**Small toy quadcopter drone**

**Who it is for**
- Learners of 14 and over, flying in a hall or garden in calm air, 5 to 35 °C, dry or damp.
- It is sold under our hobby brand and made for us under contract: 100,000 a year.
- Learners crash, so our shops will sell spares.

**Size and mass**
- With the rotors turning, it fits a 320 x 320 mm square, nose square to one side.
- Height: 65 mm at most.
- Ready to fly, without camera: 85 g at most.

**Flight**
- 0.13 hours (about 8 minutes) on a charge, without camera.
- 3.7 V supply; 9 W on average in flight.
- Lift at full throttle: at least 1.4 times the weight, without camera.
- It can hover with our 12 g camera.
- The pilot can tell front from rear in the air, also at dusk.
- A blocked rotor must not burn out a motor or its wiring.

**Must fit**
- Our camera: two 1.7 mm screws, 17.2 mm apart across the body, from below. It brings its own skids.
- Our USB charger: the battery has a BT2.0 plug and is charged outside the aircraft.
- Our 2.4 GHz transmitter, to a range of 40 m.

**Care and repair**
- Battery changed by hand, without tools.
- Rotor, motor or a whole broken arm changed with a small screwdriver, without soldering.

**Standards**
- Radio: EN 300 328. Battery: IEC 62133-2.

**Maker**
- A contract toy factory with plastics, rubber, sheet, metal-part, electronics and assembly shops, and nearby suppliers of castings, stampings, springs, motors, batteries, composites, fasteners, printing and packaging.

The designer's answer:

## What hovering asks

I plan for 75 g, which leaves 10 g under the limit. Each rotor then carries 0.075 × 9.81 / 4 = 0.184 N, or 0.213 N with the camera.

The 320 mm square sets the rotor. With the axes 108 mm from the centre on diagonal booms, neighbours stand 108 × √2 = 153 mm apart. Rotors of 132 mm leave 21 mm between discs and measure 153 + 132 = 285 mm overall.

Ideal hovering power for that disc is 0.43 W a rotor. Small thin blades waste about half, so the shaft needs 0.87 W. At 3,650 rpm that is 2.3 mN m.

## Why the rotors are geared

A 7 x 20 mm coreless motor is light enough, but turns at 48,000 rpm unloaded on 3.7 V. That is 0.74 mN m per ampere. Blocked on a full cell it takes 4.2 V / 1.45 ohm = 2.9 A and gives 2.1 mN m.

| Choice | Alternative | Why it loses |
|---|---|---|
| 132 mm rotor, geared | Same rotor on the motor's shaft | Hovering needs 2.3 mN m; the blocked motor gives 2.1 |
| 132 mm rotor, geared | 65 mm rotors, direct | Ideal power doubles to 3.5 W; at 50% rotor and 45% motor efficiency that is 16 W, against 9 W |
| Carbon tube booms | Solid ABS arms of equal stiffness | 7.9 mm square and 4.6 g each, against 0.63 g; the aircraft reaches 91 g |
| Battery under the frame | Battery under the canopy | The canopy comes off at every battery change |
| Formed 0.4 mm canopy | Moulded 0.8 mm ABS | About 1.5 times the mass, on a part that carries no flight load |

An open moulded arm would be lighter than a solid one, but it twists easily and blocks more of the rotor's wash.

One spur stage of 64 and 11 teeth gives 5.82 to 1.

| Each rotor | Needs | Drive gives (estimate) |
|---|---|---|
| Hover | 2.3 mN m, 3,650 rpm | 2.7 mN m at 0.85 A |
| Hover with camera | 2.3 × 87/75 = 2.67 mN m | 2.7 mN m |
| Full throttle | 3.7 mN m, 4,700 rpm | 3.7 mN m |

Lift follows speed squared: (4,700/3,650)² = 1.66 times the weight. By torque it is 3.7/2.3 = 1.61.

## One pod holds both axes

Motor and rotor shaft stand upright, 11.25 mm apart, in one PA6 pod, so one moulding sets the gear centres. Its open cage guards the gear and ends in the foot. Three ribs, set for 6.9 mm, grip the 7 mm can. The cover's hood stands 0.1 mm above the can and stops it from working out.

Teeth are module 0.3. The pinion is shifted by +0.35, because 11 teeth would otherwise be undercut. PA6 swells in damp air and moves the axes apart, so the two shifts together fill part of that room. Backlash is 0.056 mm as moulded and grows as the pod takes up moisture.

The 1.46 mm shaft runs in two 1.5 mm bronze bushes whose outer faces are 19.4 mm apart. Their play lets the blade tip move 0.04/19.4 × 66 = 0.14 mm up or down. Lift pulls the gear's hub against the lower bush; at rest the adapter stands on the upper one. End float is 0.55 mm as moulded, because the tower's swelling uses some of it.

## Booms and centre

On a full cell a rotor reaches 5,100 rpm and lifts 0.36 N. At the frame's mouth, 85 mm inboard, that is 31 N mm. The 3 mm tube with its 2 mm bore has a section modulus of 4.0 mm³, so it sees 8 MPa.

Each boom is glued 10 mm deep in its pod and clamped 14 mm deep in the frame. One 1.7 x 10 screw holds a corner of the battery tray and also closes that boom's clamp, so an arm comes off whole. Keels 9.8 mm deep carry bending across the ABS frame.

## Battery and its catch

The flight takes 9 W × 0.13 h = 1.17 Wh. A 500 mAh cell holds 1.85 Wh, which leaves room for ageing and cut-off. It slides in from the tail over a sprung tongue 1.6 mm thick, with its barb 23.5 mm from the root. Pressing the 2.2 mm barb clear takes about 3.4 N, and a bar under the tongue stops the barb at about 2.5 mm.

## Leads inside the booms

Two 0.7 mm leads run through each boom, from a small board in the pod to a plug on the flight board. The motor plugs into the pod's board, so neither a motor nor an arm needs soldering. Slits along the sockets let the leads in sideways.

The motors draw 5.2 A at full throttle; the battery plug is rated 9 A. A cleat on the frame takes the pull on that plug before it reaches the board. The motor plugs are rated 3 A against 2.9 A blocked, or about 3.1 A at 5 °C, where copper resists 6% less; their maker must confirm that for the 0.2 s until the controller cuts the motors. A fixed limit of 2 A would miss a rotor blocked at hover throttle: the motor draws about 0.85 × 2.3/2.7 = 0.72 A and gets 3,650 × 5.82 / 48,000 × 3.7 + 0.72 × 1.45 = 2.68 V, so blocked it takes 2.68 / 1.45 = 1.85 A. The limit therefore falls with the throttle: the controller cuts all motors when one takes over 70% of its blocked current, at that throttle and cell voltage, for 0.2 s. In a hover that is 0.7 × 1.85 = 1.3 A, against 0.72 A in flight; at full throttle it is 0.7 × 3.7 / 1.45 = 1.79 A, against 1.3 A. A starting motor drops under the limit at 30% of its unloaded speed, which at hover throttle is 1,790 rpm or 188 rad/s at the rotor. With 2.3 kg mm² to turn and about 4.8 mN m to spare, that takes 188 × 0.0000023 / 0.0048 = 0.09 s, so a start should not trip it. The aerial is a 31 mm wire, a quarter wave at 2.4 GHz.

The flight board rides on silicone spools, which keep gear noise from its motion sensor.

The two white nose lamps shine only forward, so at dusk they leave the tail dark. A blue lamp stands out of the flat end of the canopy's tail and shows to the rear and sides. Red would be taken for the front rotors. Its leads bow over the board's tab, so that the canopy can be lifted before the plug is pulled.

## Pieces at 100,000 a year

This volume carries hardened moulds, so shapes get draft, even walls and slides where they need them.

| Piece | Material | Process and what it asks |
|---|---|---|
| Centre frame | ABS | Moulded; a slide for each boom socket |
| Battery tray | ABS | Moulded; a slide parts catch and bar |
| Canopy | PVC, 0.4 mm | Vacuum-formed with 4° draft, trimmed, routed, drilled |
| Pod | PA6 | Moulded, parted on its symmetry plane; three slides |
| Pod cover | PA6 | Moulded; parted at its lower edge |
| Rotors, two hands | PP | Moulded; 0.8 mm trailing edge so that it fills |
| Main gear, adapter | Acetal | Moulded round a pin |
| Pinion | PA6 | Moulded; gated in its end cap |
| Rotor shaft | Stainless 420 | Headed from wire, knurled, hardened, ground |
| Board spools | Silicone | Compression-moulded |
| Flight and pod boards | FR4 | Etched, placed, soldered |

Booms, motors, bushes, battery, connectors, lamps and 16 screws are bought.

## Building and mending

1. Press the bushes into the pod; glue in the boom and the pod board.
2. Push in the motor with its pinion and plug it in. Press the gear on its shaft, pass the shaft up through the bushes, press on the adapter, and screw on the cover.
3. Slide four arms into the frame and screw on the tray.
4. Fit the flight board, plug in the arms, and press the battery socket's leads into the cleat.
5. Fit the rotors, plug in the canopy's lamps, then fit the canopy and the battery.

A rotor comes off with one cross screw. For a motor, the rotor and pod cover come off. For an arm, lift the canopy, pull the plug and undo one tray screw. Spare motors must be sold with pinion and plug fitted, and marked for their direction.

## Check against the brief

| Target | Verdict |
|---|---|
| 320 x 320 mm; 65 mm high | Met: 285 x 285; 55 |
| 85 g | Met: 75 g, estimated |
| 0.13 h; 9 W | To be tested; hover is 2.1 A × 3.7 V = 7.8 W |
| Lift 1.4 times weight | To be tested; 1.6 expected |
| Hover with 12 g camera | To be tested; the need is 1% under the torque at 0.85 A, and full throttle gives 3.7 mN m |
| Front from rear, also at dusk | Met by day: red rotors and pods in front, black behind. To be tested from all sides at dusk: white lamps show ahead, and the blue tail lamp stands 5.2 - 1 - 0.4 = 3.8 mm clear of the canopy, in view from behind and from both sides |
| Blocked rotor | To be tested at low, hover and full throttle, and on starts; in a hover the limit is 1.3 A and a blocked motor takes 1.85 A |
| Camera screws; BT2.0 charger | Met: 1.3 mm pilots for the 1.7 mm screws, 2 × 8.6 = 17.2 mm apart, open from below; the battery has a BT2.0 plug |
| Transmitter, 40 m; EN 300 328; IEC 62133-2 | To be tested |
| 5 to 35 °C, dry or damp | To be tested; the gears' backlash decides. If the pod's swelling opens it too far, the pod needs a plastic that takes up less water |
| Battery by hand; repair by screwdriver | Met for battery (3.4 N on its catch), rotor and arm (one screw each). Motor to be tested: its ribs hold it with an estimated 15 to 19 N; if a hand can't draw it, their 0.1 mm bite must shrink |

These weak spots stay open:
- **Vibration:** I estimate the arms' first resonances at 56 to 80 Hz. The rotors turn at 61 Hz in a hover, so balance matters and needs a flight test. Up to 5,100 rpm they reach 85 Hz, so booms and clamps must also become stiffer: lifting 56 Hz over 85 Hz takes more than (85/56)² = 2.3 times the stiffness.
- **Ground clearance:** the tray's runners are 3.3 mm off the floor, so rough ground will touch them. For gardens the pods' feet must be longer; the height limit leaves 65 - 55 = 10 mm.
- **Open gears:** the cages are easy to clean, but they let in hair and grass, which can block a rotor. Each gear needs a thin shield, which isn't in the model yet.
- **End float:** 0.55 mm is loose enough to feel by hand. Once the tower's swelling is measured, a longer gear hub can take up what it doesn't use.

design.py (build123d, millimetres) builds the pieces and their assembly, and ends with product, the parts list, where each made piece names the folder of its shop programs. Its other words: bodies: what moves as one, the first standing still; joins: how the copies of a body hold; joints: a tree, each at 0 in the pose drawn; flexible: thin and springy; couples: gears, screws, belts and cables; cables: drawn only; order: each copy with the way it comes from, and how far; show: about six seconds of the product at work; yearly: how many are made in a year; spec: the ratings, loads, sizes and flows of such a product; drives: what moves each axis; tools: tool points with their payload; balances: it walks, flies, swims or balances. Part 1 of 2:

FILE: design.py
"""Toy quadcopter: four geared rotors on carbon booms round a centre frame, under a formed canopy.

The booms lie along x and y. The hull's own x runs from the nose to the tail, half way between two booms.
An arm's own x runs outward, from the rotor's axis. Heights that end in _Z are above the floor.
"""

import functools
import math
from bisect import bisect
from itertools import accumulate

from build123d import *


# ---- Layout
ARM = 108  # centre to rotor axis
BOOM_Z = 29.5
HEIGHT = 55
HEADING = 45  # from +x to the tail
# name, bearing of the boom, hand of the rotor (1: anticlockwise from above), angle of its blades from +x
ARMS = [("front right", 180, 1, 97), ("front left", 270, -1, 181), ("rear left", 0, 1, 87), ("rear right", 90, -1, 179)]
DRAFT = 1
LEAD_IN = 0.3

# ---- Boom: pultruded square tube
BOOM = 3
BOOM_BORE = 2
BOOM_L = 70
BOOM_PLAY = 0.1  # across its sockets; in the pod this is the glue line
SLIT = 1  # along each socket: the boom's leads are laid in through it

# ---- Motor: coreless 7 x 20
CORELESS_MOTOR_D = 7  # can diameter
CORELESS_MOTOR_L = 20  # can length, without the front bearing's nose
CORELESS_MOTOR_SHAFT = 1.0  # shaft diameter
CORELESS_MOTOR_E = 5  # shaft length from the front face
CORELESS_MOTOR_NOSE = 2.5  # diameter of the front bearing's nose
MOTOR_CAP = 0.4  # the brush cap lies this far inside the rim
MOTOR_Z = 22  # front face

# ---- Spur stage
MODULE = 0.3
GEAR_TEETH, PINION_TEETH = 64, 11
GEAR_SHIFT, PINION_SHIFT = -0.15, 0.35  # their sum fills the room that the pod's swelling opens between the axes
GEAR_THINNING, PINION_THINNING = 0.08, 0.02  # for backlash
DEDENDUM = 1.4  # in modules
PRESSURE_ANGLE = 20
CENTRES = MODULE * (GEAR_TEETH + PINION_TEETH) / 2
GEAR_Z = 17.8
GEAR_FACE = 2
GEAR_WEB = 1
GEAR_RIM_R = 8.2
GEAR_HUB_D = 3.6
GEAR_BOSS = 5  # below the teeth
GEAR_SPOKES, GEAR_SPOKE_W = 5, 1.6
GEAR_WINDOW_R = (3, 7.6)
PINION_FACE = 3.8
PINION_CAP_D, PINION_CAP_H = 2.6, 0.8
PINION_PRESS = 0.07

# ---- Rotor shaft, bushes and adapter
BUSH_BORE, BUSH_D, BUSH_L = 1.5, 4, 2
BUSH_PRESS = 0.1
END_FLOAT = 0.55  # left when gear and adapter are pressed home on the shaft's ends; the tower swells into it in damp air
SHAFT_Z = 13.8
SHAFT_L = 31.3
SHAFT_D = 1.5  # the wire, knurled in the gear
JOURNAL_D = 1.46
SHAFT_TIP_D = 1.3  # before it is knurled; the crests rise to 1.45 at most, and pass the bushes
SHAFT_CHAMFER = 0.15
KNURL_BITE = 0.03  # on the plain wire
ADAPTER_D, ADAPTER_L = 3, 11.5
ADAPTER_FLAT, ADAPTER_FLAT_L = 1, 3  # from the axis, and down from the top

# ---- Screws: pan head, for plastics (diameter, length)
ROTOR_SCREW = (1.4, 5)
COVER_SCREW = (1.4, 8)
FRAME_SCREW = (1.7, 10)  # holds the tray and draws a boom's clamp shut
BOARD_SCREW = (1.7, 6)
BOARD_SCREW_FLANGE = (5, 0.4)
PILOT = {1.4: 1.1, 1.7: 1.3}
CLEARANCE = {1.4: 1.6, 1.7: 2}

# ---- Rotor
ROTOR_D = 132
HUB_D = 4.7
HUB_PLAY, HUB_END_PLAY = 0.1, 0.2  # round the adapter and over it; the cross screw sets the height
HUB_LIFT = 0.3  # above the tower
HUB_SINK = 0.7  # its cone ends this far under the blades' back
HUB_VENT_D = 1.2
CROSS_SCREW_Z = 46.8
SCREW_PAD_W, SCREW_PAD_Y = 2.4, 2.7
# One blade in plan: waist, trailing corner, trailing and leading corner of the tip, root of the leading edge.
BLADE_PLAN = [(4.5, -5.4), (13, -12.2), (ROTOR_D / 2, -5.3), (ROTOR_D / 2 - 0.6, 4.3), (3, 6.4)]
BLADE_CORNERS = [4, 1.5, 1.5, 3, 8]
BLADE_NOSE = 0.6  # across the round leading edge, which lies just inside the plan
BLADE_TAIL = 0.8  # the plan trims the trailing edge, which is as thin as the mould fills
# radius, from y, to y, drop of the back below the hub's top, pitch at y = 0, radius of the camber, thickness
BLADE_ROWS = [(0, -6.4, 6.4, 0, 0, 22, 1.7), (6, -8.5, 6.2, 0.4, 9, 26, 1.5), (13, -13, 5.9, 0.8, 12.5, 30, 1.1),
              (40, -9.4, 5, 1, 10, 20, 0.85), (78, -4.4, 3.7, 1.4, 6, 15, 0.8)]

# ---- Pod
CAGE_R = 12.2
CAGE_WALL = 1.1
RING_Z = 22.5  # top of the ring and spokes
RING_H = 3.3
FOOT_R, FOOT_H = 13.2, 1.8
SWEEP = [(-16.5, 21.2), (-4.2, 14.3), (0.7, 4), (1.5, -1)]  # inboard edge of the side legs: an arc and a line
WINDOW_X = (0.5, 4.2)  # outboard edge of the side legs, at the ring and at the foot
WINDOW_R = 1.6
LEG_W = 2.4
DECK_Z = 21  # underside of spokes, tower and motor seat
SPOKE_W = 1.7
RIB = 1
GUSSET = (7, 28)  # reach and height of the rib on the outer spoke
TOWER_D, TOWER_BORE = 4.6, 2.6
TOWER_Z = 40.4
TOWER_WINDOW = (1.2, 27, 35)  # width, from, to
TOWER_BASE_D = 7.4
COLLAR_D, COLLAR_H = 5.8, 3
EAR_X, EAR_Y, EAR_D, EAR_HOLE = -2.2, 5.2, 3.4, 1.2
EAR_NECK = 2.2
SEAT_D = 9
SEAT_Z = 38.4
SEAT_WINDOW = (4, 24.5, 35)  # width, from, to
SEAT_THROAT = 4.6  # passes the pinion
SEAT_PLAY = 0.15  # round the can, at the foot of the drafted bore
SEAT_RIBS = (0, 112, -112)  # bearings from the tower; the windows cut the last two short, and the wall springs behind them
SEAT_RIB_R, SEAT_RIB_BITE = 0.5, 0.1  # the sizes hold for PA6 that has taken up its moisture
BRIDGE_H = 2.2

# ---- Pod's trough, from the boom to the motor seat; its sizes include the cover
MOUTH_X, KNEE_X, STEP_X = -39, -30.5, -15.1
TROUGH_W, MOUTH_W, STEP = 7.5, 6.2, 0.5
TROUGH_Z = (24.5, 35)
TROUGH_WALL, TROUGH_FLOOR = 0.9, 1
HOLLOW_X = (-36, -15.9)
POD_SOCKET_L = 10
BOOM_STOP = (0.8, 2.2)  # thickness, and the gap for the leads
COVER_SCREW_X = -25.5
COVER_BOSS_D = 2.9
COVER_BOSS_Z = (26.5, 31)  # the pod's boss parts the leads, and the cover's lands on it above them
POD_BOARD, POD_BOARD_T = (7.7, 5.5), 0.8
POD_BOARD_X, POD_BOARD_Z = -20, 31
POD_SOCKET_X, POD_PADS_AT = -1.05, (2.7, 1.5)  # on that board: the motor's socket, and the holes for the boom's leads
LEDGE = 0.6

# ---- Pod cover
COVER_WALL, COVER_EDGE_R = 0.8, 0.5
COVER_END_X = -16
COVER_LIP = (0.7, 0.8, 0.1)  # width, depth, play
HOOD_W, HOOD_Z = 5.6, 45.2
HOOD_PLAY = 0.1  # over the motor's rim
HOOD_X = (-22, -20, -14.5, -12)  # foot of the back, top of the back, end of the roof, tip

# ---- Centre frame
WALL = 1
FRAME_PLATE = (34, 37.5)
FRAME_SOCKET_L, FRAME_SOCKET_WALL = 14, 1.3
FRAME_WINDOW_D, FRAME_WINDOW_AT = 7, 11.5
POST_D, POST_AT = 5, (14, 9)
POST_Z = 34.5  # the posts' shoulders
SPIGOT_D = 3.4  # stands through the board's washer, and the screw seats on it
TRAY_BOSS_Y = 16.7
JAW_W, JAW_Z = 4.6, 33.5  # width and top of a boom's clamp
KEEPER_D, KEEL_R = 14, 20
KEEPER_RAMP = (11.5, 17, 2.8)  # from, to and rise of the battery's lead-in
CLEAT_X, CLEAT_W, CLEAT_THROAT = 22, 9, 1.1
CLEAT_BAR, CLEAT_BITE = 3, 0.2  # its reach behind the leads' axes, and its squeeze on their sleeves

# ---- Battery and tray
CELL = (45, 25, 8.5)  # the pouch is 43 long, and its protection board adds 2
CELL_X = -2
CELL_PLAY, CELL_SWELL = 0.5, 0.6
TRAY_Z = 6.5
CRADLE_L, CRADLE_R = 27, 4
RAIL_H, HANGER_W = 3, 5
FLARE = (2.5, 1.5, 7)  # length, spread and height of the bay's mouth
TRAY_TOP_Z, TRAY_WALL, TRAY_FLOOR = 24.8, 1.4, 1.6
TRAY_EAR_D = 4.2
TONGUE_X, TONGUE_W, TONGUE_SLOT = -2.5, 11, 1.2  # the sprung catch: 3.4 N frees the battery
BARB_H, BARB_L = 2.2, 6
BUFFER_X, BUFFER_GAP = (13.5, 16.5), 1.8  # a bar that stops the catch after 2.5 mm, at 1% strain
STOP_H = 5
RUNNER_W = 1.3  # two ribs under the floor carry the stop and the bar
CAMERA_BOSS_D, CAMERA_BOSS_Y = 3.6, 8.6  # for the optional camera's two 1.7 mm screws

# ---- Flight board
BOARD, BOARD_T, BOARD_CORNER = 35, 1, 3
BOARD_TAB = (28, 14)  # reach and width of the tab that carries the pigtail and the shunt
WASHER_D, WASHER_WAIST, WASHER_T = 5.4, 4.4, 1.2
WASHER_SQUEEZE = 0.2  # of each flange, with the screw tight on the spigot
# Two-pin socket and plug: pitch, width, height, length behind and before the pins, hole, wall, and how far the plug stands out
SMALL_PLUG = (1.25, 4.25, 3.5, 1.1, 4.5, 0.5, 0.4, 1.3)  # Molex PicoBlade 53048 and 51021
# Pressed in from above: pitch, width, height, length behind and before the middle, wall
MOTOR_PLUG = (1.2, 4.2, 1.55, 1.98, 2.52, 0.4)  # Molex Pico-EZmate 78171 and 78172
# Pulled apart: pitch, width, height, length of the socket, wall, and how far the plug goes in and stands out
POWER_PLUG = (3, 6.2, 3.8, 8, 0.5, 4, 6)  # BT2.0
PLUG_GRIP = 0.04
MOTOR_SOCKET_X, LAMP_SOCKET_Y = 5, 3
SOCKET_MOUTH = 17  # from the board's middle
PIGTAIL_AT, PIGTAIL_HOLE = (25, 2.3), 1.15
POWER_AT = (35, 0, 20.5)  # the pigtail's socket hangs under the canopy's rim
AERIAL_AT, AERIAL_L = (15.8, 5.2), 31
WIRE_D, POWER_WIRE_D = 0.7, 1.5  # 28 and 20 AWG
WIRE_HOLE = 0.6

# ---- Canopy: heights are above its rim
RIM_Z = 25.5  # at the centre
NOSE_DOWN = 1.5
SKIN = 0.4
CANOPY_DRAFT = 4
# Arches across the hull: x, y of the middle, half width, height of the base, height of the crown, fullness (2: an ellipse)
HULL_ROWS = [(-50.5, 0, 3, -3, -0.5, 2), (-49, 0, 6.5, -3, 4, 2.1), (-44.5, 0, 12, -3, 10, 2.2), (-36, 0, 19.5, -3, 16, 2.3),
             (-24, 0, 23.5, -3, 20, 2.3), (-10, 0, 24.5, -3, 21.5, 2.3), (5, 0, 24.5, -3, 21.5, 2.3), (20, 0, 23.5, -3, 20, 2.2),
             (33, 0, 20, -3, 16.5, 2.1), (44, 0, 14.5, -3, 12.5, 2), (54, 0, 9.5, -3, 8.5, 2), (64, 0, 5.5, -3, 5, 2),
             (74, 0, 2.5, -3, 2.5, 2), (80, 0, 1.2, -3, -0.5, 2)]
SKIRT_ROWS = [(-36, 0, 15, -4, 2.5, 5), (-30, 0, 23.5, -4, 4.5, 5), (-23, 0, 27.5, -4, 5.5, 5), (-10, 0, 29, -4, 6, 5), (3, 0, 29.5, -4, 6, 5),
              (14, 0, 28, -4, 5.5, 5), (22, 0, 26, -4, 4.5, 5), (28, 0, 21, -4, 3.5, 5), (32, 0, 15, -4, 2.5, 5)]
LOBE_ROWS = [(-40, 10, 3, -2, 6, 2.6), (-35, 12, 7.5, -2, 14, 2.6), (-24, 13.5, 9.5, -2, 18.5, 2.6), (-10, 13.5, 10.5, -2, 21, 2.6),
             (5, 13.5, 10.5, -2, 20.5, 2.6), (18, 13.5, 10, -2, 19, 2.6), (27, 13, 8, -2, 16, 2.6), (32, 12, 5.5, -2, 11.5, 2.6), (35, 11, 3, -2, 5, 2.6)]
FLANK_ROWS = [(-27, 18, 3, -2.5, 5, 2.6), (-23, 18.5, 6, -2.5, 11, 2.6), (-15, 19.5, 7, -2.5, 15, 2.6), (-3, 20, 7, -2.5, 16.5, 2.6),
              (9, 19.5, 7, -2.5, 16, 2.6), (18, 18.5, 6.5, -2.5, 14.5, 2.6), (24, 17.5, 5.5, -2.5, 12, 2.6), (28, 16, 3, -2.5, 6, 2.6)]
COCKPIT_ROWS = [(-46.5, 0, 2, 3, 6.5, 2.4), (-44.5, 0, 4.5, 5, 12, 2.4), (-38, 0, 7, 9, 17.5, 2.4), (-28, 0, 8, 13, 22, 2.4), (-15, 0, 8, 15.5, 24, 2.4),
                (-3, 0, 6.5, 16.5, 23.5, 2.4), (3, 0, 4.5, 16.5, 22.5, 2.4), (6, 0, 2, 16.5, 20, 2.4)]
LAMP_AT = (-33.5, 14, 6.5)
LAMP_TOE, LAMP_RISE = 12, 12  # the lamps look outward and upward
TAIL_LAMP_AT = (58, 0, 3.4)  # on the flat that ends the tail
SCOOP_R = 3.8
SCOOP_FLARE = (6, 40)  # of the inner and the outer wall
LED_D, LED_L, LED_FLANGE, LED_LEGS, LED_PITCH = 3, 5.2, (3.8, 1), 4, 2.5  # T-1 lamp
NOTCH_D = 4.3  # takes the boom's corners
NOTCH_THROAT = (2.2, 2.3)  # width, and its lower end under the boom's axis
NOTCH_FLARE, NOTCH_DROP = 25, 6  # its lead-in, and the depth to which that is cut
NOTCH_REACH = (29, 38)  # from the centre

# ---- Worked out
SOCKET = BOOM + BOOM_PLAY
BOOM_END_X = MOUTH_X + POD_SOCKET_L
BOOM_ROOT = ARM + BOOM_END_X - BOOM_L
HUB_Z = TOWER_Z + HUB_LIFT
GEAR_HUB_H = DECK_Z - END_FLOAT - GEAR_Z
PINION_Z = MOTOR_Z - CORELESS_MOTOR_E
MOTOR_TOP_Z = MOTOR_Z + CORELESS_MOTOR_L
EAR_Z = TOWER_Z - COLLAR_H
ADAPTER_BORE_L = SHAFT_Z + SHAFT_L - TOWER_Z
TROUGH_FLOOR_Z = BOOM_Z - SOCKET / 2
SEAM_Z = TROUGH_Z[1] - COVER_WALL
MOUTH_SEAM_Z = BOOM_Z + MOUTH_W / 2 - COVER_WALL
FRAME_Z = BOOM_Z - BOOM / 2 - WALL
FRAME_MOUTH = BOOM_ROOT + FRAME_SOCKET_L
CELL_Z = TRAY_Z + TRAY_FLOOR
BAY_Z = CELL_Z + CELL[2] + CELL_SWELL
RUNNER_H = BUFFER_GAP + TRAY_WALL
RUNNER_Y = TONGUE_W / 2 + TONGUE_SLOT + RUNNER_W / 2
STOP_W = 2 * RUNNER_Y + RUNNER_W
TRAY_BOSS_AT = ((CRADLE_L - HANGER_W) / 2, TRAY_BOSS_Y)
BOARD_Z = POST_Z + WASHER_T - WASHER_SQUEEZE
SPIGOT_Z = BOARD_Z + BOARD_T + WASHER_T - WASHER_SQUEEZE
HULL = Rot(0, 0, HEADING)
BASE = (Align.CENTER, Align.CENTER, Align.MIN)
HANGING = (Align.CENTER, Align.CENTER, Align.MAX)


def slope(degrees):
    return math.tan(math.radians(degrees))


def corners(at):
    return [(sx * at[0], sy * at[1]) for sx in (1, -1) for sy in (1, -1)]


def eased(rows, count):
    """Rows at even steps, on curves that pass through the given ones and never overshoot them."""
    steps = [math.hypot(b[0] - a[0], max(abs(v - u) for u, v in zip(a[1:3], b[1:3]))) for a, b in zip(rows, rows[1:])]
    rates = [[(v - u) / h for u, v in zip(a, b)] for a, b, h in zip(rows, rows[1:], steps)]
    bends = [rates[0], *([2 * p * q / (p + q) if p * q > 0 else 0 for p, q in zip(a, b)] for a, b in zip(rates, rates[1:])), rates[-1]]
    run, out = [0, *accumulate(steps)], []
    for i in range(count):
        s = i * run[-1] / (count - 1)
        k = min(bisect(run, s), len(steps)) - 1
        t, h = (s - run[k]) / steps[k], steps[k]
        out.append([(1 + 2 * t) * (1 - t) ** 2 * a + t * (1 - t) ** 2 * h * p + t * t * (3 - 2 * t) * b + t * t * (t - 1) * h * q
                    for a, b, p, q in zip(rows[k], rows[k + 1], bends[k], bends[k + 1])])
    return out


# ---------------------------------------------------------------- Seats
def round_seat(d, press, depth):
    """The room for a round part that is pressed in, along z from the mouth, with a lead-in."""
    lead_in = LEAD_IN / 2
    with BuildPart() as room:
        Cylinder((d - press) / 2, depth, align=BASE)
        Cone(d / 2 + lead_in, d / 2 - press, lead_in + press, align=BASE)
    return room.part


def boom_socket(high, depth):
    """The room for a boom's end, along z from the mouth, with a lead-in; its height is along x."""
    with BuildPart() as room:
        Box(high, SOCKET, depth, align=BASE)
        with BuildSketch():
            Rectangle(high + 2 * LEAD_IN, SOCKET + 2 * LEAD_IN)
        extrude(amount=3 * LEAD_IN, taper=20)
    return room.part


# ---------------------------------------------------------------- Canopy
def arch(x, y, half, base, crown, fullness):
    """A section across the hull: an arch with drafted sides on a flat base."""
    high = crown - base
    lean = min(slope(CANOPY_DRAFT) * high, half / 2)
    fine = []
    for k in range(201):
        c, rise = math.cos(k * math.pi / 200), math.sin(k * math.pi / 200) ** (2 / fullness) if 0 < k < 200 else 0
        fine.append(Vector(x, y + (half - lean * rise) * math.copysign(abs(c) ** (2 / fullness), c), base + high * rise))
    run = [0, *accumulate((b - a).length for a, b in zip(fine, fine[1:]))]
    spots = [(bisect(run, s := run[-1] * k / 18) - 1, s) for k in range(1, 18)]
    points = [fine[0], *(fine[i] + (fine[i + 1] - fine[i]) * ((s - run[i]) / (run[i + 1] - run[i])) for i, s in spots), fine[-1]]
    ways = [Vector(0, -lean, way * high).normalized() * (run[-1] / 18) for way in (1, -1)]
    return Face(Wire([Edge.make_spline(points, ways, parameters=list(range(19)), scale=False), Edge.make_line(points[-1], points[0])]))


def arches(rows, inset, side=1):
    """The sections of one swell of the canopy, inset under its outer face."""
    rows = eased(rows, 2 * len(rows) + 4)
    out = []
    for k, (x, y, half, base, crown, fullness) in enumerate(rows):
        a, b = rows[max(k - 1, 0)], rows[min(k + 1, len(rows) - 1)]
        across, down = (inset * math.hypot(1, (b[i] - a[i]) / (b[0] - a[0])) for i in (2, 4))
        out.append(arch(x, side * y, half - across, base, crown - down, fullness))
    return out


def lamp_plane(side):
    """On the back wall of a lamp scoop; z is the way that the lamp looks."""
    toe, rise = math.radians(LAMP_TOE), math.radians(LAMP_RISE)
    return Plane((LAMP_AT[0], side * LAMP_AT[1], LAMP_AT[2]), x_dir=(side * math.sin(toe), math.cos(toe), 0),
                 z_dir=(-math.cos(toe) * math.cos(rise), side * math.sin(toe) * math.cos(rise), math.sin(rise)))


def tail_plane():
    """On the flat that ends the tail; z is the way that its lamp looks."""
    lean = math.radians(CANOPY_DRAFT)
    return Plane(TAIL_LAMP_AT, x_dir=(0, 1, 0), z_dir=(math.cos(lean), 0, math.sin(lean)))


def scoop_wall(inset, side):
    """The back wall of a lamp scoop: round under the lamp, and open at the top."""
    r, high = SCOOP_R + inset, 4 * SCOOP_R
    feet = [Vector(way * r, 0).rotate(Axis.Z, way * flare) for way, flare in zip((-side, side), SCOOP_FLARE)]
    heads = [foot + (math.copysign(high * slope(flare), foot.X), -high) for foot, flare in zip(feet, SCOOP_FLARE)]
    with BuildSketch(lamp_plane(side).offset(-inset)) as sketch:
        with BuildLine():
            ThreePointArc(feet[0], (0, r), feet[1])
            Polyline(feet[1], heads[1], heads[0], feet[0])
        make_face()
    return sketch.sketch


@functools.cache
def canopy_form(inset):
    """The canopy as a solid, down past its rim: its outside, or its inside at an inset of one skin."""
    with BuildPart() as form:
        loft(arches(HULL_ROWS, inset))
        with Locations(tail_plane().offset(-inset)):  # the tail ends in a flat for its lamp
            Box(40, 40, 40, align=BASE, mode=Mode.SUBTRACT)
        loft(arches(SKIRT_ROWS, inset))
        loft(arches(COCKPIT_ROWS, inset))
        for side in (1, -1):
            loft(arches(LOBE_ROWS, inset, side))
            loft(arches(FLANK_ROWS, inset, side))
        for side in (1, -1):
            look = lamp_plane(side).z_dir
            extrude(scoop_wall(inset, side), 5 * SCOOP_R, dir=(look.X, look.Y, 0), mode=Mode.SUBTRACT)
    return form.part


def notch_planes():
    """Outside the canopy, on each boom's axis: z looks outward and y up."""
    return [Plane(CANOPY.inverse() * Rot(0, 0, bearing) * Pos(NOTCH_REACH[1], 0, BOOM_Z) * Plane.YZ.location) for _, bearing, _, _ in ARMS]


def notch_outline():
    """A keyhole round the boom, with a throat that snaps over it and a flared lead-in."""
    half, drop = NOTCH_THROAT[0] / 2, NOTCH_THROAT[1]
    side = [(half, 0), (half, -drop), (half + (NOTCH_DROP - drop) * slope(NOTCH_FLARE), -NOTCH_DROP)]
    with BuildSketch() as outline:
        Circle(NOTCH_D / 2)
        Polygon(*[(-x, y) for x, y in side], *side[::-1], align=None)
    return outline.sketch


def make_canopy():
    with BuildPart() as canopy:
        add(canopy_form(0))
        split(bisect_by=Plane.XY)
        add(canopy_form(SKIN), mode=Mode.SUBTRACT)
        for plane in notch_planes():
            extrude(plane * notch_outline(), NOTCH_REACH[1] - NOTCH_REACH[0], dir=-plane.z_dir, mode=Mode.SUBTRACT)
        with Locations(lamp_plane(1), lamp_plane(-1), tail_plane()):
            Cylinder(LED_D / 2 + 0.05, 3, mode=Mode.SUBTRACT)
    return canopy.part


# ---------------------------------------------------------------- Rotor
def blade_rows(hand):
    """Rows from tip to tip, each with the thickness at its two ends. The second blade is the first, turned half round."""
    one = [(*row, BLADE_TAIL if row[0] else BLADE_NOSE, BLADE_NOSE) for row in eased(BLADE_ROWS, 14)]
    flipped = lambda rows, way: [(way * x, -y1, -y0, drop, -pitch, camber, thick, t1, t0) for x, y0, y1, drop, pitch, camber, thick, t0, t1 in rows]
    rows = flipped(one[:0:-1], -1) + one
    return rows if hand > 0 else flipped(rows, 1)


def blade_curve(row, depth):
    """A curve across the blade, between its round ends: its back at depth 0, its face at depth 1."""
    x, y0, y1, drop, pitch, camber, thick, t0, t1 = row
    y0, y1 = y0 + t0 / 2, y1 - t1 / 2
    back = lambda y: HEIGHT - HUB_Z - drop + y * slope(pitch) - y * y / (2 * camber)
    a, b, c = (Vector(x, y, back(y) - depth * t) for y, t in ((y0, t0), ((y0 + y1) / 2, thick), (y1, t1)))
    return Edge.make_bezier(a, b * 2 - (a + c) / 2, c)


def blade_section(row):
    back, middle, face = (blade_curve(row, depth) for depth in (0, 0.5, 1))
    ends = [Edge.make_three_point_arc(back @ end, (row[0], row[1 + end], (middle @ end).Z), face @ end) for end in (0, 1)]
    return Face(Wire([back, ends[1], face, ends[0]]))


def rotor(hand):
    outline = [(turn * x, turn * hand * y) for turn in (1, -1) for x, y in BLADE_PLAN]
    hub_h, socket_h = HEIGHT - HUB_Z, ADAPTER_L - HUB_LIFT + HUB_END_PLAY
    with BuildPart() as part:
        loft([blade_section(row) for row in blade_rows(hand)])
        with BuildSketch() as plan:
            Polygon(*outline[::hand], align=None)
            for corner, radius in zip(outline, BLADE_CORNERS * 2):
                fillet(plan.vertices().sort_by_distance((*corner, 0))[0], radius)
        extrude(amount=hub_h + 1, mode=Mode.INTERSECT)
        taper = hub_h * slope(DRAFT * 0.6) / 2
        Cone(HUB_D / 2 - taper, HUB_D / 2 + taper, hub_h - HUB_SINK, align=BASE)
        with BuildSketch():  # a flat for the screw's head
            Rectangle(SCREW_PAD_W, SCREW_PAD_Y - (CROSS_SCREW_Z - HUB_Z) * slope(DRAFT * 0.6), align=(Align.CENTER, Align.MIN))
        extrude(amount=hub_h - HUB_SINK, taper=-DRAFT * 0.6)
        with BuildSketch():  # socket for the adapter, with a flat at its end
            Circle((ADAPTER_D + HUB_PLAY) / 2)
        extrude(amount=socket_h - ADAPTER_FLAT_L, mode=Mode.SUBTRACT)
        with BuildSketch():
            Circle((ADAPTER_D + HUB_PLAY) / 2)
            split(bisect_by=Plane.YZ.offset(ADAPTER_FLAT + HUB_PLAY / 2), keep=Keep.BOTTOM)
        extrude(amount=socket_h, mode=Mode.SUBTRACT)
        Cylinder(HUB_VENT_D / 2, hub_h + 1, align=BASE, mode=Mode.SUBTRACT)
        with BuildSketch(Plane.XZ.shift_origin((0, 0, CROSS_SCREW_Z - HUB_Z))):
            Circle(CLEARANCE[ROTOR_SCREW[0]] / 2)
        extrude(amount=HUB_D, both=True, mode=Mode.SUBTRACT)
    return part.part


def make_rotor_a():
    return rotor(1)


def make_rotor_b():
    return rotor(-1)


def make_adapter():
    with BuildPart() as adapter:
        Cylinder(ADAPTER_D / 2, ADAPTER_L, align=BASE)
        chamfer(adapter.edges().group_by(Axis.Z)[-1], LEAD_IN)
        with Locations((ADAPTER_FLAT, 0, ADAPTER_L)):
            Box(ADAPTER_D, ADAPTER_D, ADAPTER_FLAT_L, align=(Align.MIN, Align.CENTER, Align.MAX), mode=Mode.SUBTRACT)
        with Locations(Plane.XY.reverse()):
            CounterSinkHole((SHAFT_TIP_D - KNURL_BITE) / 2, SHAFT_TIP_D / 2 + 0.1, ADAPTER_BORE_L, 60)
        with BuildSketch(Plane.XZ.shift_origin((0, 0, CROSS_SCREW_Z - TOWER_Z))):
            Circle(PILOT[ROTOR_SCREW[0]] / 2)
        extrude(amount=ADAPTER_D, both=True, mode=Mode.SUBTRACT)
    return adapter.part


def shaft_profile(journal_d):
    """Radius and height, from the gear's end up."""
    gear, tip, c = DECK_Z - END_FLOAT - SHAFT_Z, TOWER_Z - SHAFT_Z, SHAFT_CHAMFER
    return [(0, 0), (SHAFT_D / 2 - c, 0), (SHAFT_D / 2, c), (SHAFT_D / 2, gear), (journal_d / 2, gear), (journal_d / 2, tip - c),
            (SHAFT_TIP_D / 2, tip), (SHAFT_TIP_D / 2, SHAFT_L - c), (SHAFT_TIP_D / 2 - c, SHAFT_L), (0, SHAFT_L)]


def make_rotor_shaft():
    with BuildPart() as shaft:
        with BuildSketch(Plane.XZ):
            Polygon(*shaft_profile(JOURNAL_D), align=None)
        revolve(axis=Axis.Z)
    return shaft.part


# ---------------------------------------------------------------- Gears
def involute_teeth(teeth, shift, thinning):
    """A spur gear's outline, with a tooth on +x."""
    angle, pitch_r = math.radians(PRESSURE_ANGLE), MODULE * teeth / 2
    base_r, tip_r, root_r = pitch_r * math.cos(angle), pitch_r + MODULE * (1 + shift), pitch_r - MODULE * (DEDENDUM - shift)
    involute = lambda r: math.tan(a := math.acos(min(base_r / r, 1))) - a
    at_pitch = (MODULE * (math.pi / 2 + 2 * shift * math.tan(angle)) - thinning) / (2 * pitch_r)
    half = lambda r: at_pitch + involute(pitch_r) - involute(r)
    polar = lambda r, a: (r * math.cos(a), r * math.sin(a))
    start_r, step = max(base_r, root_r), 2 * math.pi / teeth
    flank = [start_r + (tip_r - start_r) * f for f in (0, 0.2, 0.55, 1)]
    edges = []
    for mid in (k * step for k in range(teeth)):
        for side in (-1, 1):
            edges.append(Edge.make_spline([Vector(polar(r, mid + side * half(r))) for r in flank]))
            if base_r > root_r:
                edges.append(Edge.make_line(polar(root_r, mid + side * half(base_r)), polar(base_r, mid + side * half(base_r))))
        edges.append(Edge.make_three_point_arc(*(polar(tip_r, mid + s * half(tip_r)) for s in (-1, 0, 1))))
        edges.append(Edge.make_three_point_arc(*(polar(root_r, mid + a) for a in (half(root_r), step / 2, step - half(root_r)))))
    return Face(Wire(edges))


def make_main_gear():
    with BuildPart() as gear:
        extrude(involute_teeth(GEAR_TEETH, GEAR_SHIFT, GEAR_THINNING).rotate(Axis.Z, 180 / GEAR_TEETH), GEAR_FACE, dir=(0, 0, 1))
        with BuildSketch(Plane.XY, Plane.XY.offset((GEAR_FACE + GEAR_WEB) / 2)):  # the web lies in the middle of the rim
            Circle(GEAR_RIM_R)
        extrude(amount=(GEAR_FACE - GEAR_WEB) / 2, mode=Mode.SUBTRACT)
        with BuildSketch() as windows:
            Circle(GEAR_WINDOW_R[1])
            Circle(GEAR_WINDOW_R[0], mode=Mode.SUBTRACT)
            with PolarLocations(0, GEAR_SPOKES):
                Rectangle(GEAR_RIM_R, GEAR_SPOKE_W, align=(Align.MIN, Align.CENTER), mode=Mode.SUBTRACT)
            fillet(windows.vertices(), 0.8)
        extrude(amount=GEAR_FACE, mode=Mode.SUBTRACT)
        with BuildSketch(Plane.XY.offset(GEAR_FACE / 2)) as hub:
            Circle(GEAR_HUB_D / 2)
        extrude(hub.sketch, GEAR_HUB_H - GEAR_FACE / 2)
        extrude(hub.sketch, GEAR_BOSS + GEAR_FACE / 2, dir=(0, 0, -1), taper=DRAFT)
        fillet(gear.edges().group_by(Axis.Z)[0], 0.5)
        with Locations((0, 0, GEAR_HUB_H)):
            CounterSinkHole((SHAFT_D - KNURL_BITE) / 2, SHAFT_D / 2 + 0.15, GEAR_Z + GEAR_HUB_H - SHAFT_Z, 60)
    return gear.part


def make_pinion():
    with BuildPart() as pinion:
        extrude(involute_teeth(PINION_TEETH, PINION_SHIFT, PINION_THINNING), PINION_FACE, dir=(0, 0, 1))
        Cylinder(PINION_CAP_D / 2, PINION_CAP_H, align=HANGING)
        add(round_seat(CORELESS_MOTOR_SHAFT, PINION_PRESS, PINION_FACE).moved(Pos(0, 0, PINION_FACE) * Rot(180, 0, 0)), mode=Mode.SUBTRACT)
    return pinion.part


# ---------------------------------------------------------------- Pod
def teardrop(tower_r, motor_r, z=0):
    """The outline round a circle at the tower and one at the motor."""
    turn = math.acos((motor_r - tower_r) / CENTRES)
    a, b = (Vector(x + r * math.cos(turn), r * math.sin(turn)) for x, r in ((0, tower_r), (-CENTRES, motor_r)))
    with BuildSketch(Plane.XY.offset(z)) as sketch:
        with BuildLine():
            ThreePointArc((a.X, -a.Y), (tower_r, 0), a)
            Line(a, b)
            ThreePointArc(b, (-CENTRES - motor_r, 0), (b.X, -b.Y))
            Line((b.X, -b.Y), (a.X, -a.Y))
        make_face()
    return sketch.sketch


def cage_room():
    """Inside the cage, from the floor up; it widens downward."""
    grow = RING_Z * slope(DRAFT / 2)
    with BuildPart() as room:
        extrude(teardrop(CAGE_R - CAGE_WALL + grow, SEAT_D / 2 - CAGE_WALL + grow), RING_Z + 1, dir=(0, 0, 1), taper=DRAFT / 2)
    return room.part


def across(x0, x1, z0, z1):
    """A block across the pod whose faces lean in from the parting, y = 0."""
    with BuildPart() as block:
        with BuildSketch(Plane.XZ):
            with Locations((x0, z0)):
                Rectangle(x1 - x0, z1 - z0, align=Align.MIN)
        extrude(amount=FOOT_R + 2, both=True, taper=DRAFT)
    return block.part


def cage_window():
    top, reach = RING_Z - RING_H, FOOT_R + 1
    grow = (reach - LEG_W / 2) * slope(DRAFT)
    with BuildPart() as window:
        with BuildSketch(Plane.XZ.offset(reach)) as outline:
            Polygon((WINDOW_X[1], FOOT_H + 0.1), (2 * FOOT_R, FOOT_H + 0.1), (2 * FOOT_R, top + grow), (WINDOW_X[0], top + grow), align=None)
            fillet(outline.vertices(), WINDOW_R)
        extrude(amount=reach - LEG_W / 2, dir=(0, 1, 0), taper=DRAFT)
        fillet(window.faces().sort_by(Axis.Y)[-1].edges(), WINDOW_R - 0.6)
        mirror(about=Plane.XZ)
    return window.part


def trough_plan(z, inset, start, end):
    """The trough from above, between two places along it, inset from its sides."""
    first = MOUTH_W / 2 + (TROUGH_W - MOUTH_W) / 2 * (start - MOUTH_X) / (KNEE_X - MOUTH_X)
    side = [(start, first - inset), (KNEE_X, TROUGH_W / 2 - inset), (end, TROUGH_W / 2 - inset)]
    with BuildSketch(Plane.XY.offset(z)) as plan:
        Polygon(*[(x, -y) for x, y in side], *side[::-1], align=None)
    return plan.sketch


def trough_side():
    """The trough from the side, up to the cover's seam."""
    with BuildSketch(Plane.XZ) as side:
        Polygon((MOUTH_X, BOOM_Z - MOUTH_W / 2), (KNEE_X, TROUGH_Z[0]), (0, TROUGH_Z[0]), (0, SEAM_Z), (KNEE_X, SEAM_Z), (MOUTH_X, MOUTH_SEAM_Z), align=None)
    return side.sketch


def trough_block():
    """The trough as a solid; it steps in where it meets the motor seat."""
    high = SEAM_Z - TROUGH_Z[0]
    with BuildPart() as block:
        extrude(trough_plan(TROUGH_Z[0], 0, MOUTH_X, STEP_X), high, dir=(0, 0, 1))
        with Locations((STEP_X, 0, TROUGH_Z[0])):
            Box(1.5, TROUGH_W - 2 * STEP, high, align=(Align.MIN, Align.CENTER, Align.MIN))
        extrude(trough_side(), TROUGH_W, both=True, mode=Mode.INTERSECT)
    return block.part


def trough_room():
    """Inside the trough, over its floor: room for the leads and the motor's board."""
    socket_end, board_start = BOOM_END_X + BOOM_STOP[0], POD_BOARD_X - POD_BOARD[0] / 2
    with BuildPart() as room:
        extrude(trough_plan(SEAM_Z, TROUGH_WALL, *HOLLOW_X), SEAM_Z - TROUGH_FLOOR_Z, dir=(0, 0, -1), taper=DRAFT * 0.6)
        with Locations((socket_end, 0, MOUTH_SEAM_Z)):  # leaves the boom's socket
            Box(2 * POD_SOCKET_L, TROUGH_W, TROUGH_W, align=(Align.MAX, Align.CENTER, Align.MAX), mode=Mode.SUBTRACT)
        with BuildSketch(Plane.XY.offset(POD_BOARD_Z)):  # two ledges for the board
            with Locations((board_start, 0)), GridLocations(0, TROUGH_W - TROUGH_WALL - LEDGE, 1, 2):
                Rectangle(POD_BOARD[0] + 1, TROUGH_WALL + LEDGE, align=(Align.MIN, Align.CENTER))
        extrude(amount=POD_BOARD_Z - TROUGH_FLOOR_Z, dir=(0, 0, -1), taper=-DRAFT, mode=Mode.SUBTRACT)
        with Locations((COVER_SCREW_X, 0, TROUGH_FLOOR_Z)):
            high = COVER_BOSS_Z[1] - TROUGH_FLOOR_Z
            Cone(COVER_BOSS_D / 2 + high * slope(DRAFT), COVER_BOSS_D / 2, high, align=BASE, mode=Mode.SUBTRACT)
        with Locations((BOOM_END_X, 0, BOOM_Z - BOOM_STOP[1] / 2)):  # way out for the leads
            Box(BOOM_STOP[0], BOOM_STOP[1], SEAM_Z - BOOM_Z + BOOM_STOP[1] / 2, align=(Align.MIN, Align.CENTER, Align.MIN))
        with Locations((MOUTH_X, 0, BOOM_Z + SOCKET / 2)):
            Box(POD_SOCKET_L, SLIT, SEAM_Z - BOOM_Z - SOCKET / 2, align=(Align.MIN, Align.CENTER, Align.MIN))
    return room.part


def trough_pocket():
    """Under the trough's floor, round the seat of the screw's head."""
    under = TROUGH_FLOOR_Z - TROUGH_FLOOR
    with BuildPart() as pocket:
        extrude(trough_plan(TROUGH_Z[0], TROUGH_WALL, *HOLLOW_X), under - TROUGH_Z[0], dir=(0, 0, 1), taper=DRAFT)
        with Locations((COVER_SCREW_X, 0, COVER_BOSS_Z[0])):
            Cylinder(COVER_BOSS_D / 2, under - COVER_BOSS_Z[0], align=BASE, mode=Mode.SUBTRACT)
    return pocket.part


def pod_socket():
    return boom_socket(SOCKET, POD_SOCKET_L).moved(Plane((MOUTH_X, 0, BOOM_Z), (0, 0, 1), (1, 0, 0)).location)


def make_pod():
    with BuildPart() as pod:
        # Cage: a ring on three legs and a half-round foot, with spokes to the tower
        extrude(teardrop(CAGE_R, SEAT_D / 2), RING_Z + 0.5, dir=(0, 0, 1))
        with BuildSketch(Plane.XZ) as lip:
            Polygon((CAGE_R - 0.5, 0), (FOOT_R, 0), (FOOT_R, FOOT_H - 0.4), (CAGE_R - 0.5, FOOT_H + 0.1), align=None)
        revolve(lip.sketch.rotate(Axis.Z, -100), Axis.Z, 200)
        add(cage_room(), mode=Mode.SUBTRACT)
        with BuildSketch(Plane.XY.offset(DECK_Z)):
            Rectangle(SPOKE_W, 2 * CAGE_R - CAGE_WALL)
            Rectangle(CAGE_R - CAGE_WALL / 2, RIB, align=(Align.MIN, Align.CENTER))
            Rectangle(CENTRES, SPOKE_W * 2, align=(Align.MAX, Align.CENTER))
            Circle(TOWER_BASE_D / 2)
        extrude(amount=RING_Z + 0.5 - DECK_Z)
        add(across(-2 * CAGE_R, 2 * CAGE_R, -5, RING_Z), mode=Mode.INTERSECT)
        with BuildSketch(Plane.XZ):
            with BuildLine():
                ThreePointArc(*SWEEP[:3])
                Polyline(*SWEEP[2:], (2 * CAGE_R, SWEEP[3][1]), (2 * CAGE_R, RING_Z + 2), (SWEEP[0][0], RING_Z + 2), SWEEP[0])
            make_face()
        extrude(amount=FOOT_R + 1, both=True, taper=DRAFT, mode=Mode.INTERSECT)
        add(cage_window(), mode=Mode.SUBTRACT)

        # Shaft tower, with a collar for each bush and a gusset on the outer spoke
        with Locations((0, 0, DECK_Z)):
            Cylinder(TOWER_D / 2, TOWER_Z - DECK_Z, align=BASE)
            Cylinder(COLLAR_D / 2, COLLAR_H, align=BASE)
        with Locations((0, 0, TOWER_Z)):
            Cylinder(COLLAR_D / 2, COLLAR_H + 0.5, align=HANGING)
        with BuildSketch(Plane.XZ):
            Polygon((0, DECK_Z), (GUSSET[0], DECK_Z), (GUSSET[0], RING_Z), (TOWER_D / 2 - 0.3, GUSSET[1]), (0, GUSSET[1]), align=None)
            with Locations((0, DECK_Z)):  # web to the motor seat
                Rectangle(CENTRES, SEAT_Z - DECK_Z, align=(Align.MAX, Align.MIN))
        extrude(amount=RIB / 2, both=True)

        # Motor seat, its bridge to the tower, and two ears
        with Locations((-CENTRES, 0, DECK_Z)):
            Cylinder(SEAT_D / 2, SEAT_Z - DECK_Z, align=BASE)
        with BuildPart():
            extrude(teardrop(TOWER_D / 2 + 0.2, SEAT_D / 2 - 0.2, SEAT_Z), BRIDGE_H + 1, dir=(0, 0, -1))
            add(across(-2 * CAGE_R, CAGE_R, SEAT_Z - BRIDGE_H, HEIGHT), mode=Mode.INTERSECT)
        with BuildPart():
            with BuildSketch(Plane.XY.offset(EAR_Z)):
                with Locations((EAR_X, 0)):
                    Rectangle(EAR_NECK, 2 * EAR_Y)
                with Locations((EAR_X, EAR_Y), (EAR_X, -EAR_Y)):
                    Circle(EAR_D / 2)
                    Circle(EAR_HOLE / 2, mode=Mode.SUBTRACT)
            extrude(amount=COLLAR_H - 0.3)
            add(across(-2 * CAGE_R, CAGE_R, EAR_Z, HEIGHT), mode=Mode.INTERSECT)

        # Trough: two deep sides and a floor, from the boom's socket to the motor seat
        add(trough_block())
        add([trough_room(), trough_pocket(), pod_socket()], mode=Mode.SUBTRACT)
        with Locations((COVER_SCREW_X, 0, COVER_BOSS_Z[0])):
            Cylinder(CLEARANCE[COVER_SCREW[0]] / 2, COVER_BOSS_Z[1] - COVER_BOSS_Z[0], align=BASE, mode=Mode.SUBTRACT)

        # Bores, and the windows that show can and shaft
        add([motor_bore(), tower_bore()], mode=Mode.SUBTRACT)
        with BuildSketch(Plane.XZ):
            for x, (wide, low, high), corner in ((-CENTRES, SEAT_WINDOW, 0.8), (0, TOWER_WINDOW, 0.5)):
                with Locations((x, (low + high) / 2)):
                    RectangleRounded(wide, high - low, corner)
        extrude(amount=SEAT_D / 2 + 0.5, both=True, mode=Mode.SUBTRACT)
    return pod.part


def motor_bore():
    """A drafted bore that clears the can, with three ribs that grip it."""
    deep, foot = SEAT_Z - MOTOR_Z, (CORELESS_MOTOR_D + SEAT_PLAY) / 2
    mouth, grip = foot + deep * slope(DRAFT * 0.55), (CORELESS_MOTOR_D - SEAT_RIB_BITE) / 2
    with BuildPart() as bore:
        Cone(foot, mouth, deep, align=BASE)
        with BuildSketch():
            with Locations(*[Vector(grip + SEAT_RIB_R, 0).rotate(Axis.Z, bearing) for bearing in SEAT_RIBS]):
                Circle(SEAT_RIB_R)
        extrude(amount=deep, mode=Mode.SUBTRACT)
        with Locations((0, 0, deep)):
            Cone(grip - 0.1, mouth + 0.1, 3 * LEAD_IN, align=HANGING)
        Cylinder(SEAT_THROAT / 2, MOTOR_Z - DECK_Z, align=HANGING)
    return bore.part.moved(Pos(-CENTRES, 0, MOTOR_Z))


def tower_bore():
    """A seat for a bush at each end; between them it narrows to the middle."""
    half = (TOWER_Z - DECK_Z) / 2 - BUSH_L
    with BuildPart() as bore:
        add(round_seat(BUSH_D, BUSH_PRESS, BUSH_L).moved(Pos(0, 0, DECK_Z)))
        with Locations((0, 0, DECK_Z + BUSH_L)):
            Cone(TOWER_BORE / 2, TOWER_BORE / 2 - half * slope(DRAFT), half, align=BASE)
        mirror(about=Plane.XY.offset((DECK_Z + TOWER_Z) / 2))
    return bore.part


def cover_edge():
    """The cover's lower edge from the side, from the mouth to the tip of the hood, which keeps the motor down."""
    over_motor = MOTOR_TOP_Z + HOOD_PLAY
    return [(MOUTH_X, MOUTH_SEAM_Z), (KNEE_X, SEAM_Z), (COVER_END_X - 0.2, SEAM_Z), (COVER_END_X, SEAT_Z + 0.4), (HOOD_X[2], over_motor), (HOOD_X[3], over_motor)]


def hood_block(inset):
    """The hood's outside, or its inside at an inset of one wall, before its front is cut."""
    roof, end = HOOD_Z - inset, HOOD_X[3] + 1
    with BuildPart() as block:
        with BuildSketch(Plane.XY.offset(SEAM_Z)):
            with Locations((HOOD_X[0] - 1, 0)):
                Rectangle(end - HOOD_X[0] + 2, HOOD_W - 2 * inset, align=(Align.MIN, Align.CENTER))
        extrude(amount=HOOD_Z + 1 - SEAM_Z, taper=DRAFT * 0.6)
        with BuildSketch(Plane.XZ) as side:
            Polygon((HOOD_X[0] + inset, SEAM_Z), (end, SEAM_Z), (end, roof), (HOOD_X[1] + inset, roof), align=None)
            fillet(side.vertices().sort_by_distance((HOOD_X[1], roof, 0))[0], 1.6 - inset)
        extrude(amount=HOOD_W, both=True, mode=Mode.INTERSECT)
        if not inset:
            fillet([e for e in block.edges() if abs(e.center().Y) > 1 and e.center().Z > SEAM_Z + 1 and e.center().X < end - 1], COVER_EDGE_R)
    return block.part


def cover_outside():
    with BuildPart() as outside:
        with BuildSketch(Plane.XZ):
            Polygon((MOUTH_X, MOUTH_SEAM_Z), (KNEE_X, SEAM_Z), (STEP_X, SEAM_Z), (STEP_X, TROUGH_Z[1]), (KNEE_X, TROUGH_Z[1]), (MOUTH_X, MOUTH_SEAM_Z + COVER_WALL), align=None)
        extrude(amount=TROUGH_W, both=True)
        extrude(trough_plan(TROUGH_Z[0], 0, MOUTH_X, STEP_X), TROUGH_Z[1] - TROUGH_Z[0], dir=(0, 0, 1), mode=Mode.INTERSECT)
        tops = outside.faces().filter_by(lambda face: face.normal_at().Z > 0.5)
        fillet([e for e in tops.edges() if abs(e.center().Y) > 1], COVER_EDGE_R)
        add(hood_block(0))
        with BuildSketch(Plane.XZ):
            Polygon(*cover_edge(), (HOOD_X[3] - 0.1, MOTOR_TOP_Z + 1.1), (HOOD_X[2] - 1, HOOD_Z + 1), (MOUTH_X, HOOD_Z + 1), align=None)
        extrude(amount=TROUGH_W, both=True, mode=Mode.INTERSECT)
    return outside.part


def make_pod_cover():
    lip_w, lip_h, lip_play = COVER_LIP
    with BuildPart() as cover:
        add(cover_outside())
        add(hood_block(COVER_WALL), mode=Mode.SUBTRACT)
        with BuildSketch(Plane.XY.offset(SEAM_Z)):  # lips that locate it in the trough
            for start, end in ((KNEE_X + 0.3, COVER_SCREW_X - COVER_BOSS_D), (COVER_SCREW_X + COVER_BOSS_D, COVER_END_X - 0.5)):
                with Locations(((start + end) / 2, 0)), GridLocations(0, TROUGH_W - 2 * (TROUGH_WALL + lip_play) - lip_w, 1, 2):
                    Rectangle(end - start, lip_w)
        extrude(amount=lip_h, dir=(0, 0, -1), taper=3 * DRAFT)
        with Locations((COVER_SCREW_X, 0, COVER_BOSS_Z[1])):  # screw boss
            high = SEAM_Z - COVER_BOSS_Z[1]
            Cone(COVER_BOSS_D / 2, COVER_BOSS_D / 2 + high * slope(DRAFT), high, align=BASE)
            Cylinder(PILOT[COVER_SCREW[0]] / 2, high + COVER_WALL, align=BASE, mode=Mode.SUBTRACT)
            Cone(COVER_SCREW[0] / 2 + 0.1, PILOT[COVER_SCREW[0]] / 2, LEAD_IN, align=BASE, mode=Mode.SUBTRACT)
    return cover.part


def pod_board_outline():
    with BuildSketch() as outline:
        RectangleRounded(*POD_BOARD, 0.5)
    return outline.sketch


def make_pod_board():
    with BuildPart() as board:
        extrude(pod_board_outline(), POD_BOARD_T)
        with Locations(*[(POD_PADS_AT[0], side * POD_PADS_AT[1]) for side in (1, -1)]):
            Hole(WIRE_HOLE / 2)
    return board.part


# ---------------------------------------------------------------- Centre
def clamp_screws():
    """For each of the frame's sockets: its bearing, and its screw's place along the boom and beside it."""
    along, beside = (TRAY_BOSS_AT[1] + TRAY_BOSS_AT[0]) / math.sqrt(2), (TRAY_BOSS_AT[1] - TRAY_BOSS_AT[0]) / math.sqrt(2)
    return [(bearing, along, beside * math.prod(arm_side(bearing))) for bearing in (0, 90, 180, 270)]

def jaws():
    """The outline of the four clamps' jaws: each reaches across its boom to its screw."""
    with BuildSketch() as outline:
        for bearing, along, beside in clamp_screws():
            with Locations(Rot(0, 0, bearing)), Locations((along, beside / 2)):
                SlotCenterToCenter(abs(beside), JAW_W, rotation=90)
    return outline.sketch


def make_centre_frame():
    """Its origin is under the middle of its plate, and its sockets lie along x and y."""
    deep, shoulder, high, middle = FRAME_Z - BAY_Z, POST_Z - FRAME_Z, SPIGOT_Z - FRAME_Z, KEEPER_D / 2
    lean = deep * slope(DRAFT * 0.6)
    with BuildPart() as frame:
        with BuildSketch():
            Rectangle(*FRAME_PLATE, rotation=HEADING)
            Rectangle(2 * FRAME_MOUTH, 2 * FRAME_MOUTH, mode=Mode.INTERSECT)
            with PolarLocations(FRAME_WINDOW_AT, 3, HEADING + 90, 270):
                Circle(FRAME_WINDOW_D / 2, mode=Mode.SUBTRACT)
            with Locations(HULL):  # a cleat that grips the pigtail's leads; they are pressed in from its sides, across the plug's pull
                Rectangle(CLEAT_X + CLEAT_BAR, CLEAT_W, align=(Align.MIN, Align.CENTER))
                with Locations((CLEAT_X, 0)):
                    with PolarLocations(PIGTAIL_AT[1], 2, 90):
                        Circle((POWER_WIRE_D - CLEAT_BITE) / 2, mode=Mode.SUBTRACT)
                        Rectangle(CLEAT_W / 2, CLEAT_THROAT, align=(Align.MIN, Align.CENTER), mode=Mode.SUBTRACT)
                    with PolarLocations(CLEAT_W / 2, 2, 90):
                        RegularPolygon(CLEAT_THROAT / 2 + LEAD_IN, 4, mode=Mode.SUBTRACT)
        extrude(amount=WALL)
        with BuildSketch():  # boom sockets
            with PolarLocations(FRAME_MOUTH, 4):
                Rectangle(FRAME_SOCKET_L + WALL, SOCKET + 2 * FRAME_SOCKET_WALL, align=(Align.MAX, Align.CENTER))
        extrude(amount=WALL + BOOM + FRAME_SOCKET_WALL, taper=DRAFT)
        extrude(jaws(), JAW_Z - FRAME_Z, dir=(0, 0, 1), taper=DRAFT)
        extrude(jaws(), FRAME_Z - TRAY_TOP_Z, dir=(0, 0, -1), taper=DRAFT)
        with Locations(HULL), Locations(*corners(POST_AT)):  # board posts, each with a shoulder and a spigot
            Cone(POST_D / 2 + shoulder * slope(DRAFT), POST_D / 2, shoulder, align=BASE)
            with Locations((0, 0, shoulder)):
                Cone(SPIGOT_D / 2, SPIGOT_D / 2 - (high - shoulder) * slope(DRAFT), high - shoulder, align=BASE)
        chamfer(frame.edges().group_by(Axis.Z)[-1], LEAD_IN / 2)
        with BuildSketch(Plane.XZ):  # a ring that keeps the battery down
            Polygon((middle + WALL / 2 + lean, 0), (middle - WALL / 2 - lean, 0), (middle - WALL / 2, -deep), (middle + WALL / 2, -deep), align=None)
        revolve(axis=Axis.Z)
        with BuildPart():  # two keels, which carry the booms' bending across the middle
            with BuildSketch():
                with PolarLocations(0, 2, angular_range=180):
                    Rectangle(2 * KEEL_R + 2, WALL + 2 * lean)
            extrude(amount=deep, dir=(0, 0, -1), taper=DRAFT * 0.6)
            Cone(middle, KEEL_R, deep, align=HANGING, mode=Mode.INTERSECT)
        with BuildPart():  # a rib toward the tail, which ramps the battery in under the ring and carries the cleat
            start, end, rise = KEEPER_RAMP
            with BuildSketch():
                with Locations(HULL), Locations((middle - WALL / 4, 0)):
                    Rectangle(CLEAT_X, WALL + 2 * lean, align=(Align.MIN, Align.CENTER))
            extrude(amount=deep, dir=(0, 0, -1), taper=DRAFT * 0.6)
            with BuildSketch(Plane(HULL * Plane.XZ.location)):
                Polygon((0, 0), (0, -deep), (start, -deep), (end, rise - deep), (CLEAT_X, 0), align=None)
            extrude(amount=2 * WALL, both=True, mode=Mode.INTERSECT)
        add([frame_socket(*screw) for screw in clamp_screws()], mode=Mode.SUBTRACT)
        pilot = PILOT[BOARD_SCREW[0]] / 2
        with Locations(HULL), Locations(*corners(POST_AT)):
            Cone(pilot - high * slope(DRAFT * 0.4), pilot + high * slope(DRAFT * 0.2), high, align=BASE, mode=Mode.SUBTRACT)
        with Locations(HULL), Locations(*corners(TRAY_BOSS_AT)):  # the screw passes the lower jaw and bites in the upper one
            Hole(PILOT[FRAME_SCREW[0]] / 2)
            with Locations((0, 0, WALL)):
                Cylinder(CLEARANCE[FRAME_SCREW[0]] / 2, deep, align=HANGING, mode=Mode.SUBTRACT)
    return frame.part


def frame_socket(bearing, along, beside):
    """A boom's socket, the hole for the leads in its stop, and the slit that runs along one side and parts the jaws."""
    side = (Align.MAX, Align.MIN if beside > 0 else Align.MAX, Align.MIN)
    with BuildPart() as room:
        mouth = Plane((FRAME_MOUTH, 0, BOOM_Z - FRAME_Z), x_dir=(0, 0, 1), z_dir=(-1, 0, 0))
        add(boom_socket(BOOM, FRAME_SOCKET_L).moved(mouth.location))
        with Locations(mouth):
            Cylinder(BOOM_STOP[1] / 2, FRAME_SOCKET_L + WALL, align=BASE)
        with Locations((FRAME_MOUTH, 0, WALL)):
            Box(FRAME_SOCKET_L + WALL, SOCKET / 2 + FRAME_SOCKET_WALL, SLIT, align=side)
            Box(FRAME_MOUTH - along + JAW_W / 2 + 0.2, abs(beside) + JAW_W / 2 + 0.2, SLIT, align=side)
    return room.part.rotate(Axis.Z, bearing)


def tray_channel(inset):
    """The room within the tray's sides, to their outer faces or, at an inset of one wall, their inner ones; it widens upward and at the tail."""
    half, high, knee = CELL[1] / 2 + CELL_PLAY + TRAY_WALL - inset, TRAY_TOP_Z - TRAY_Z, CRADLE_L / 2 + 0.1
    with BuildPart() as channel:
        for z in (0, high):
            y = half + z * slope(DRAFT)
            side = [(-CELL[0], y), (knee, y), (knee + FLARE[0], y + FLARE[1]), (CELL[0], y + FLARE[1])]
            with BuildSketch(Plane.XY.offset(z)):
                Polygon(*[(x, -y) for x, y in side], *side[::-1], align=None)
        loft(ruled=True)
    return channel.part


def cradle_outline():
    """The cradle from the side, with its round lower corners."""
    with BuildSketch(Plane.XZ) as outline:
        Trapezoid(CRADLE_L, TRAY_TOP_Z - TRAY_Z, 90 - DRAFT, align=(Align.CENTER, Align.MIN))
        fillet(outline.vertices().group_by(Axis.Y)[0], CRADLE_R)
    return outline.sketch
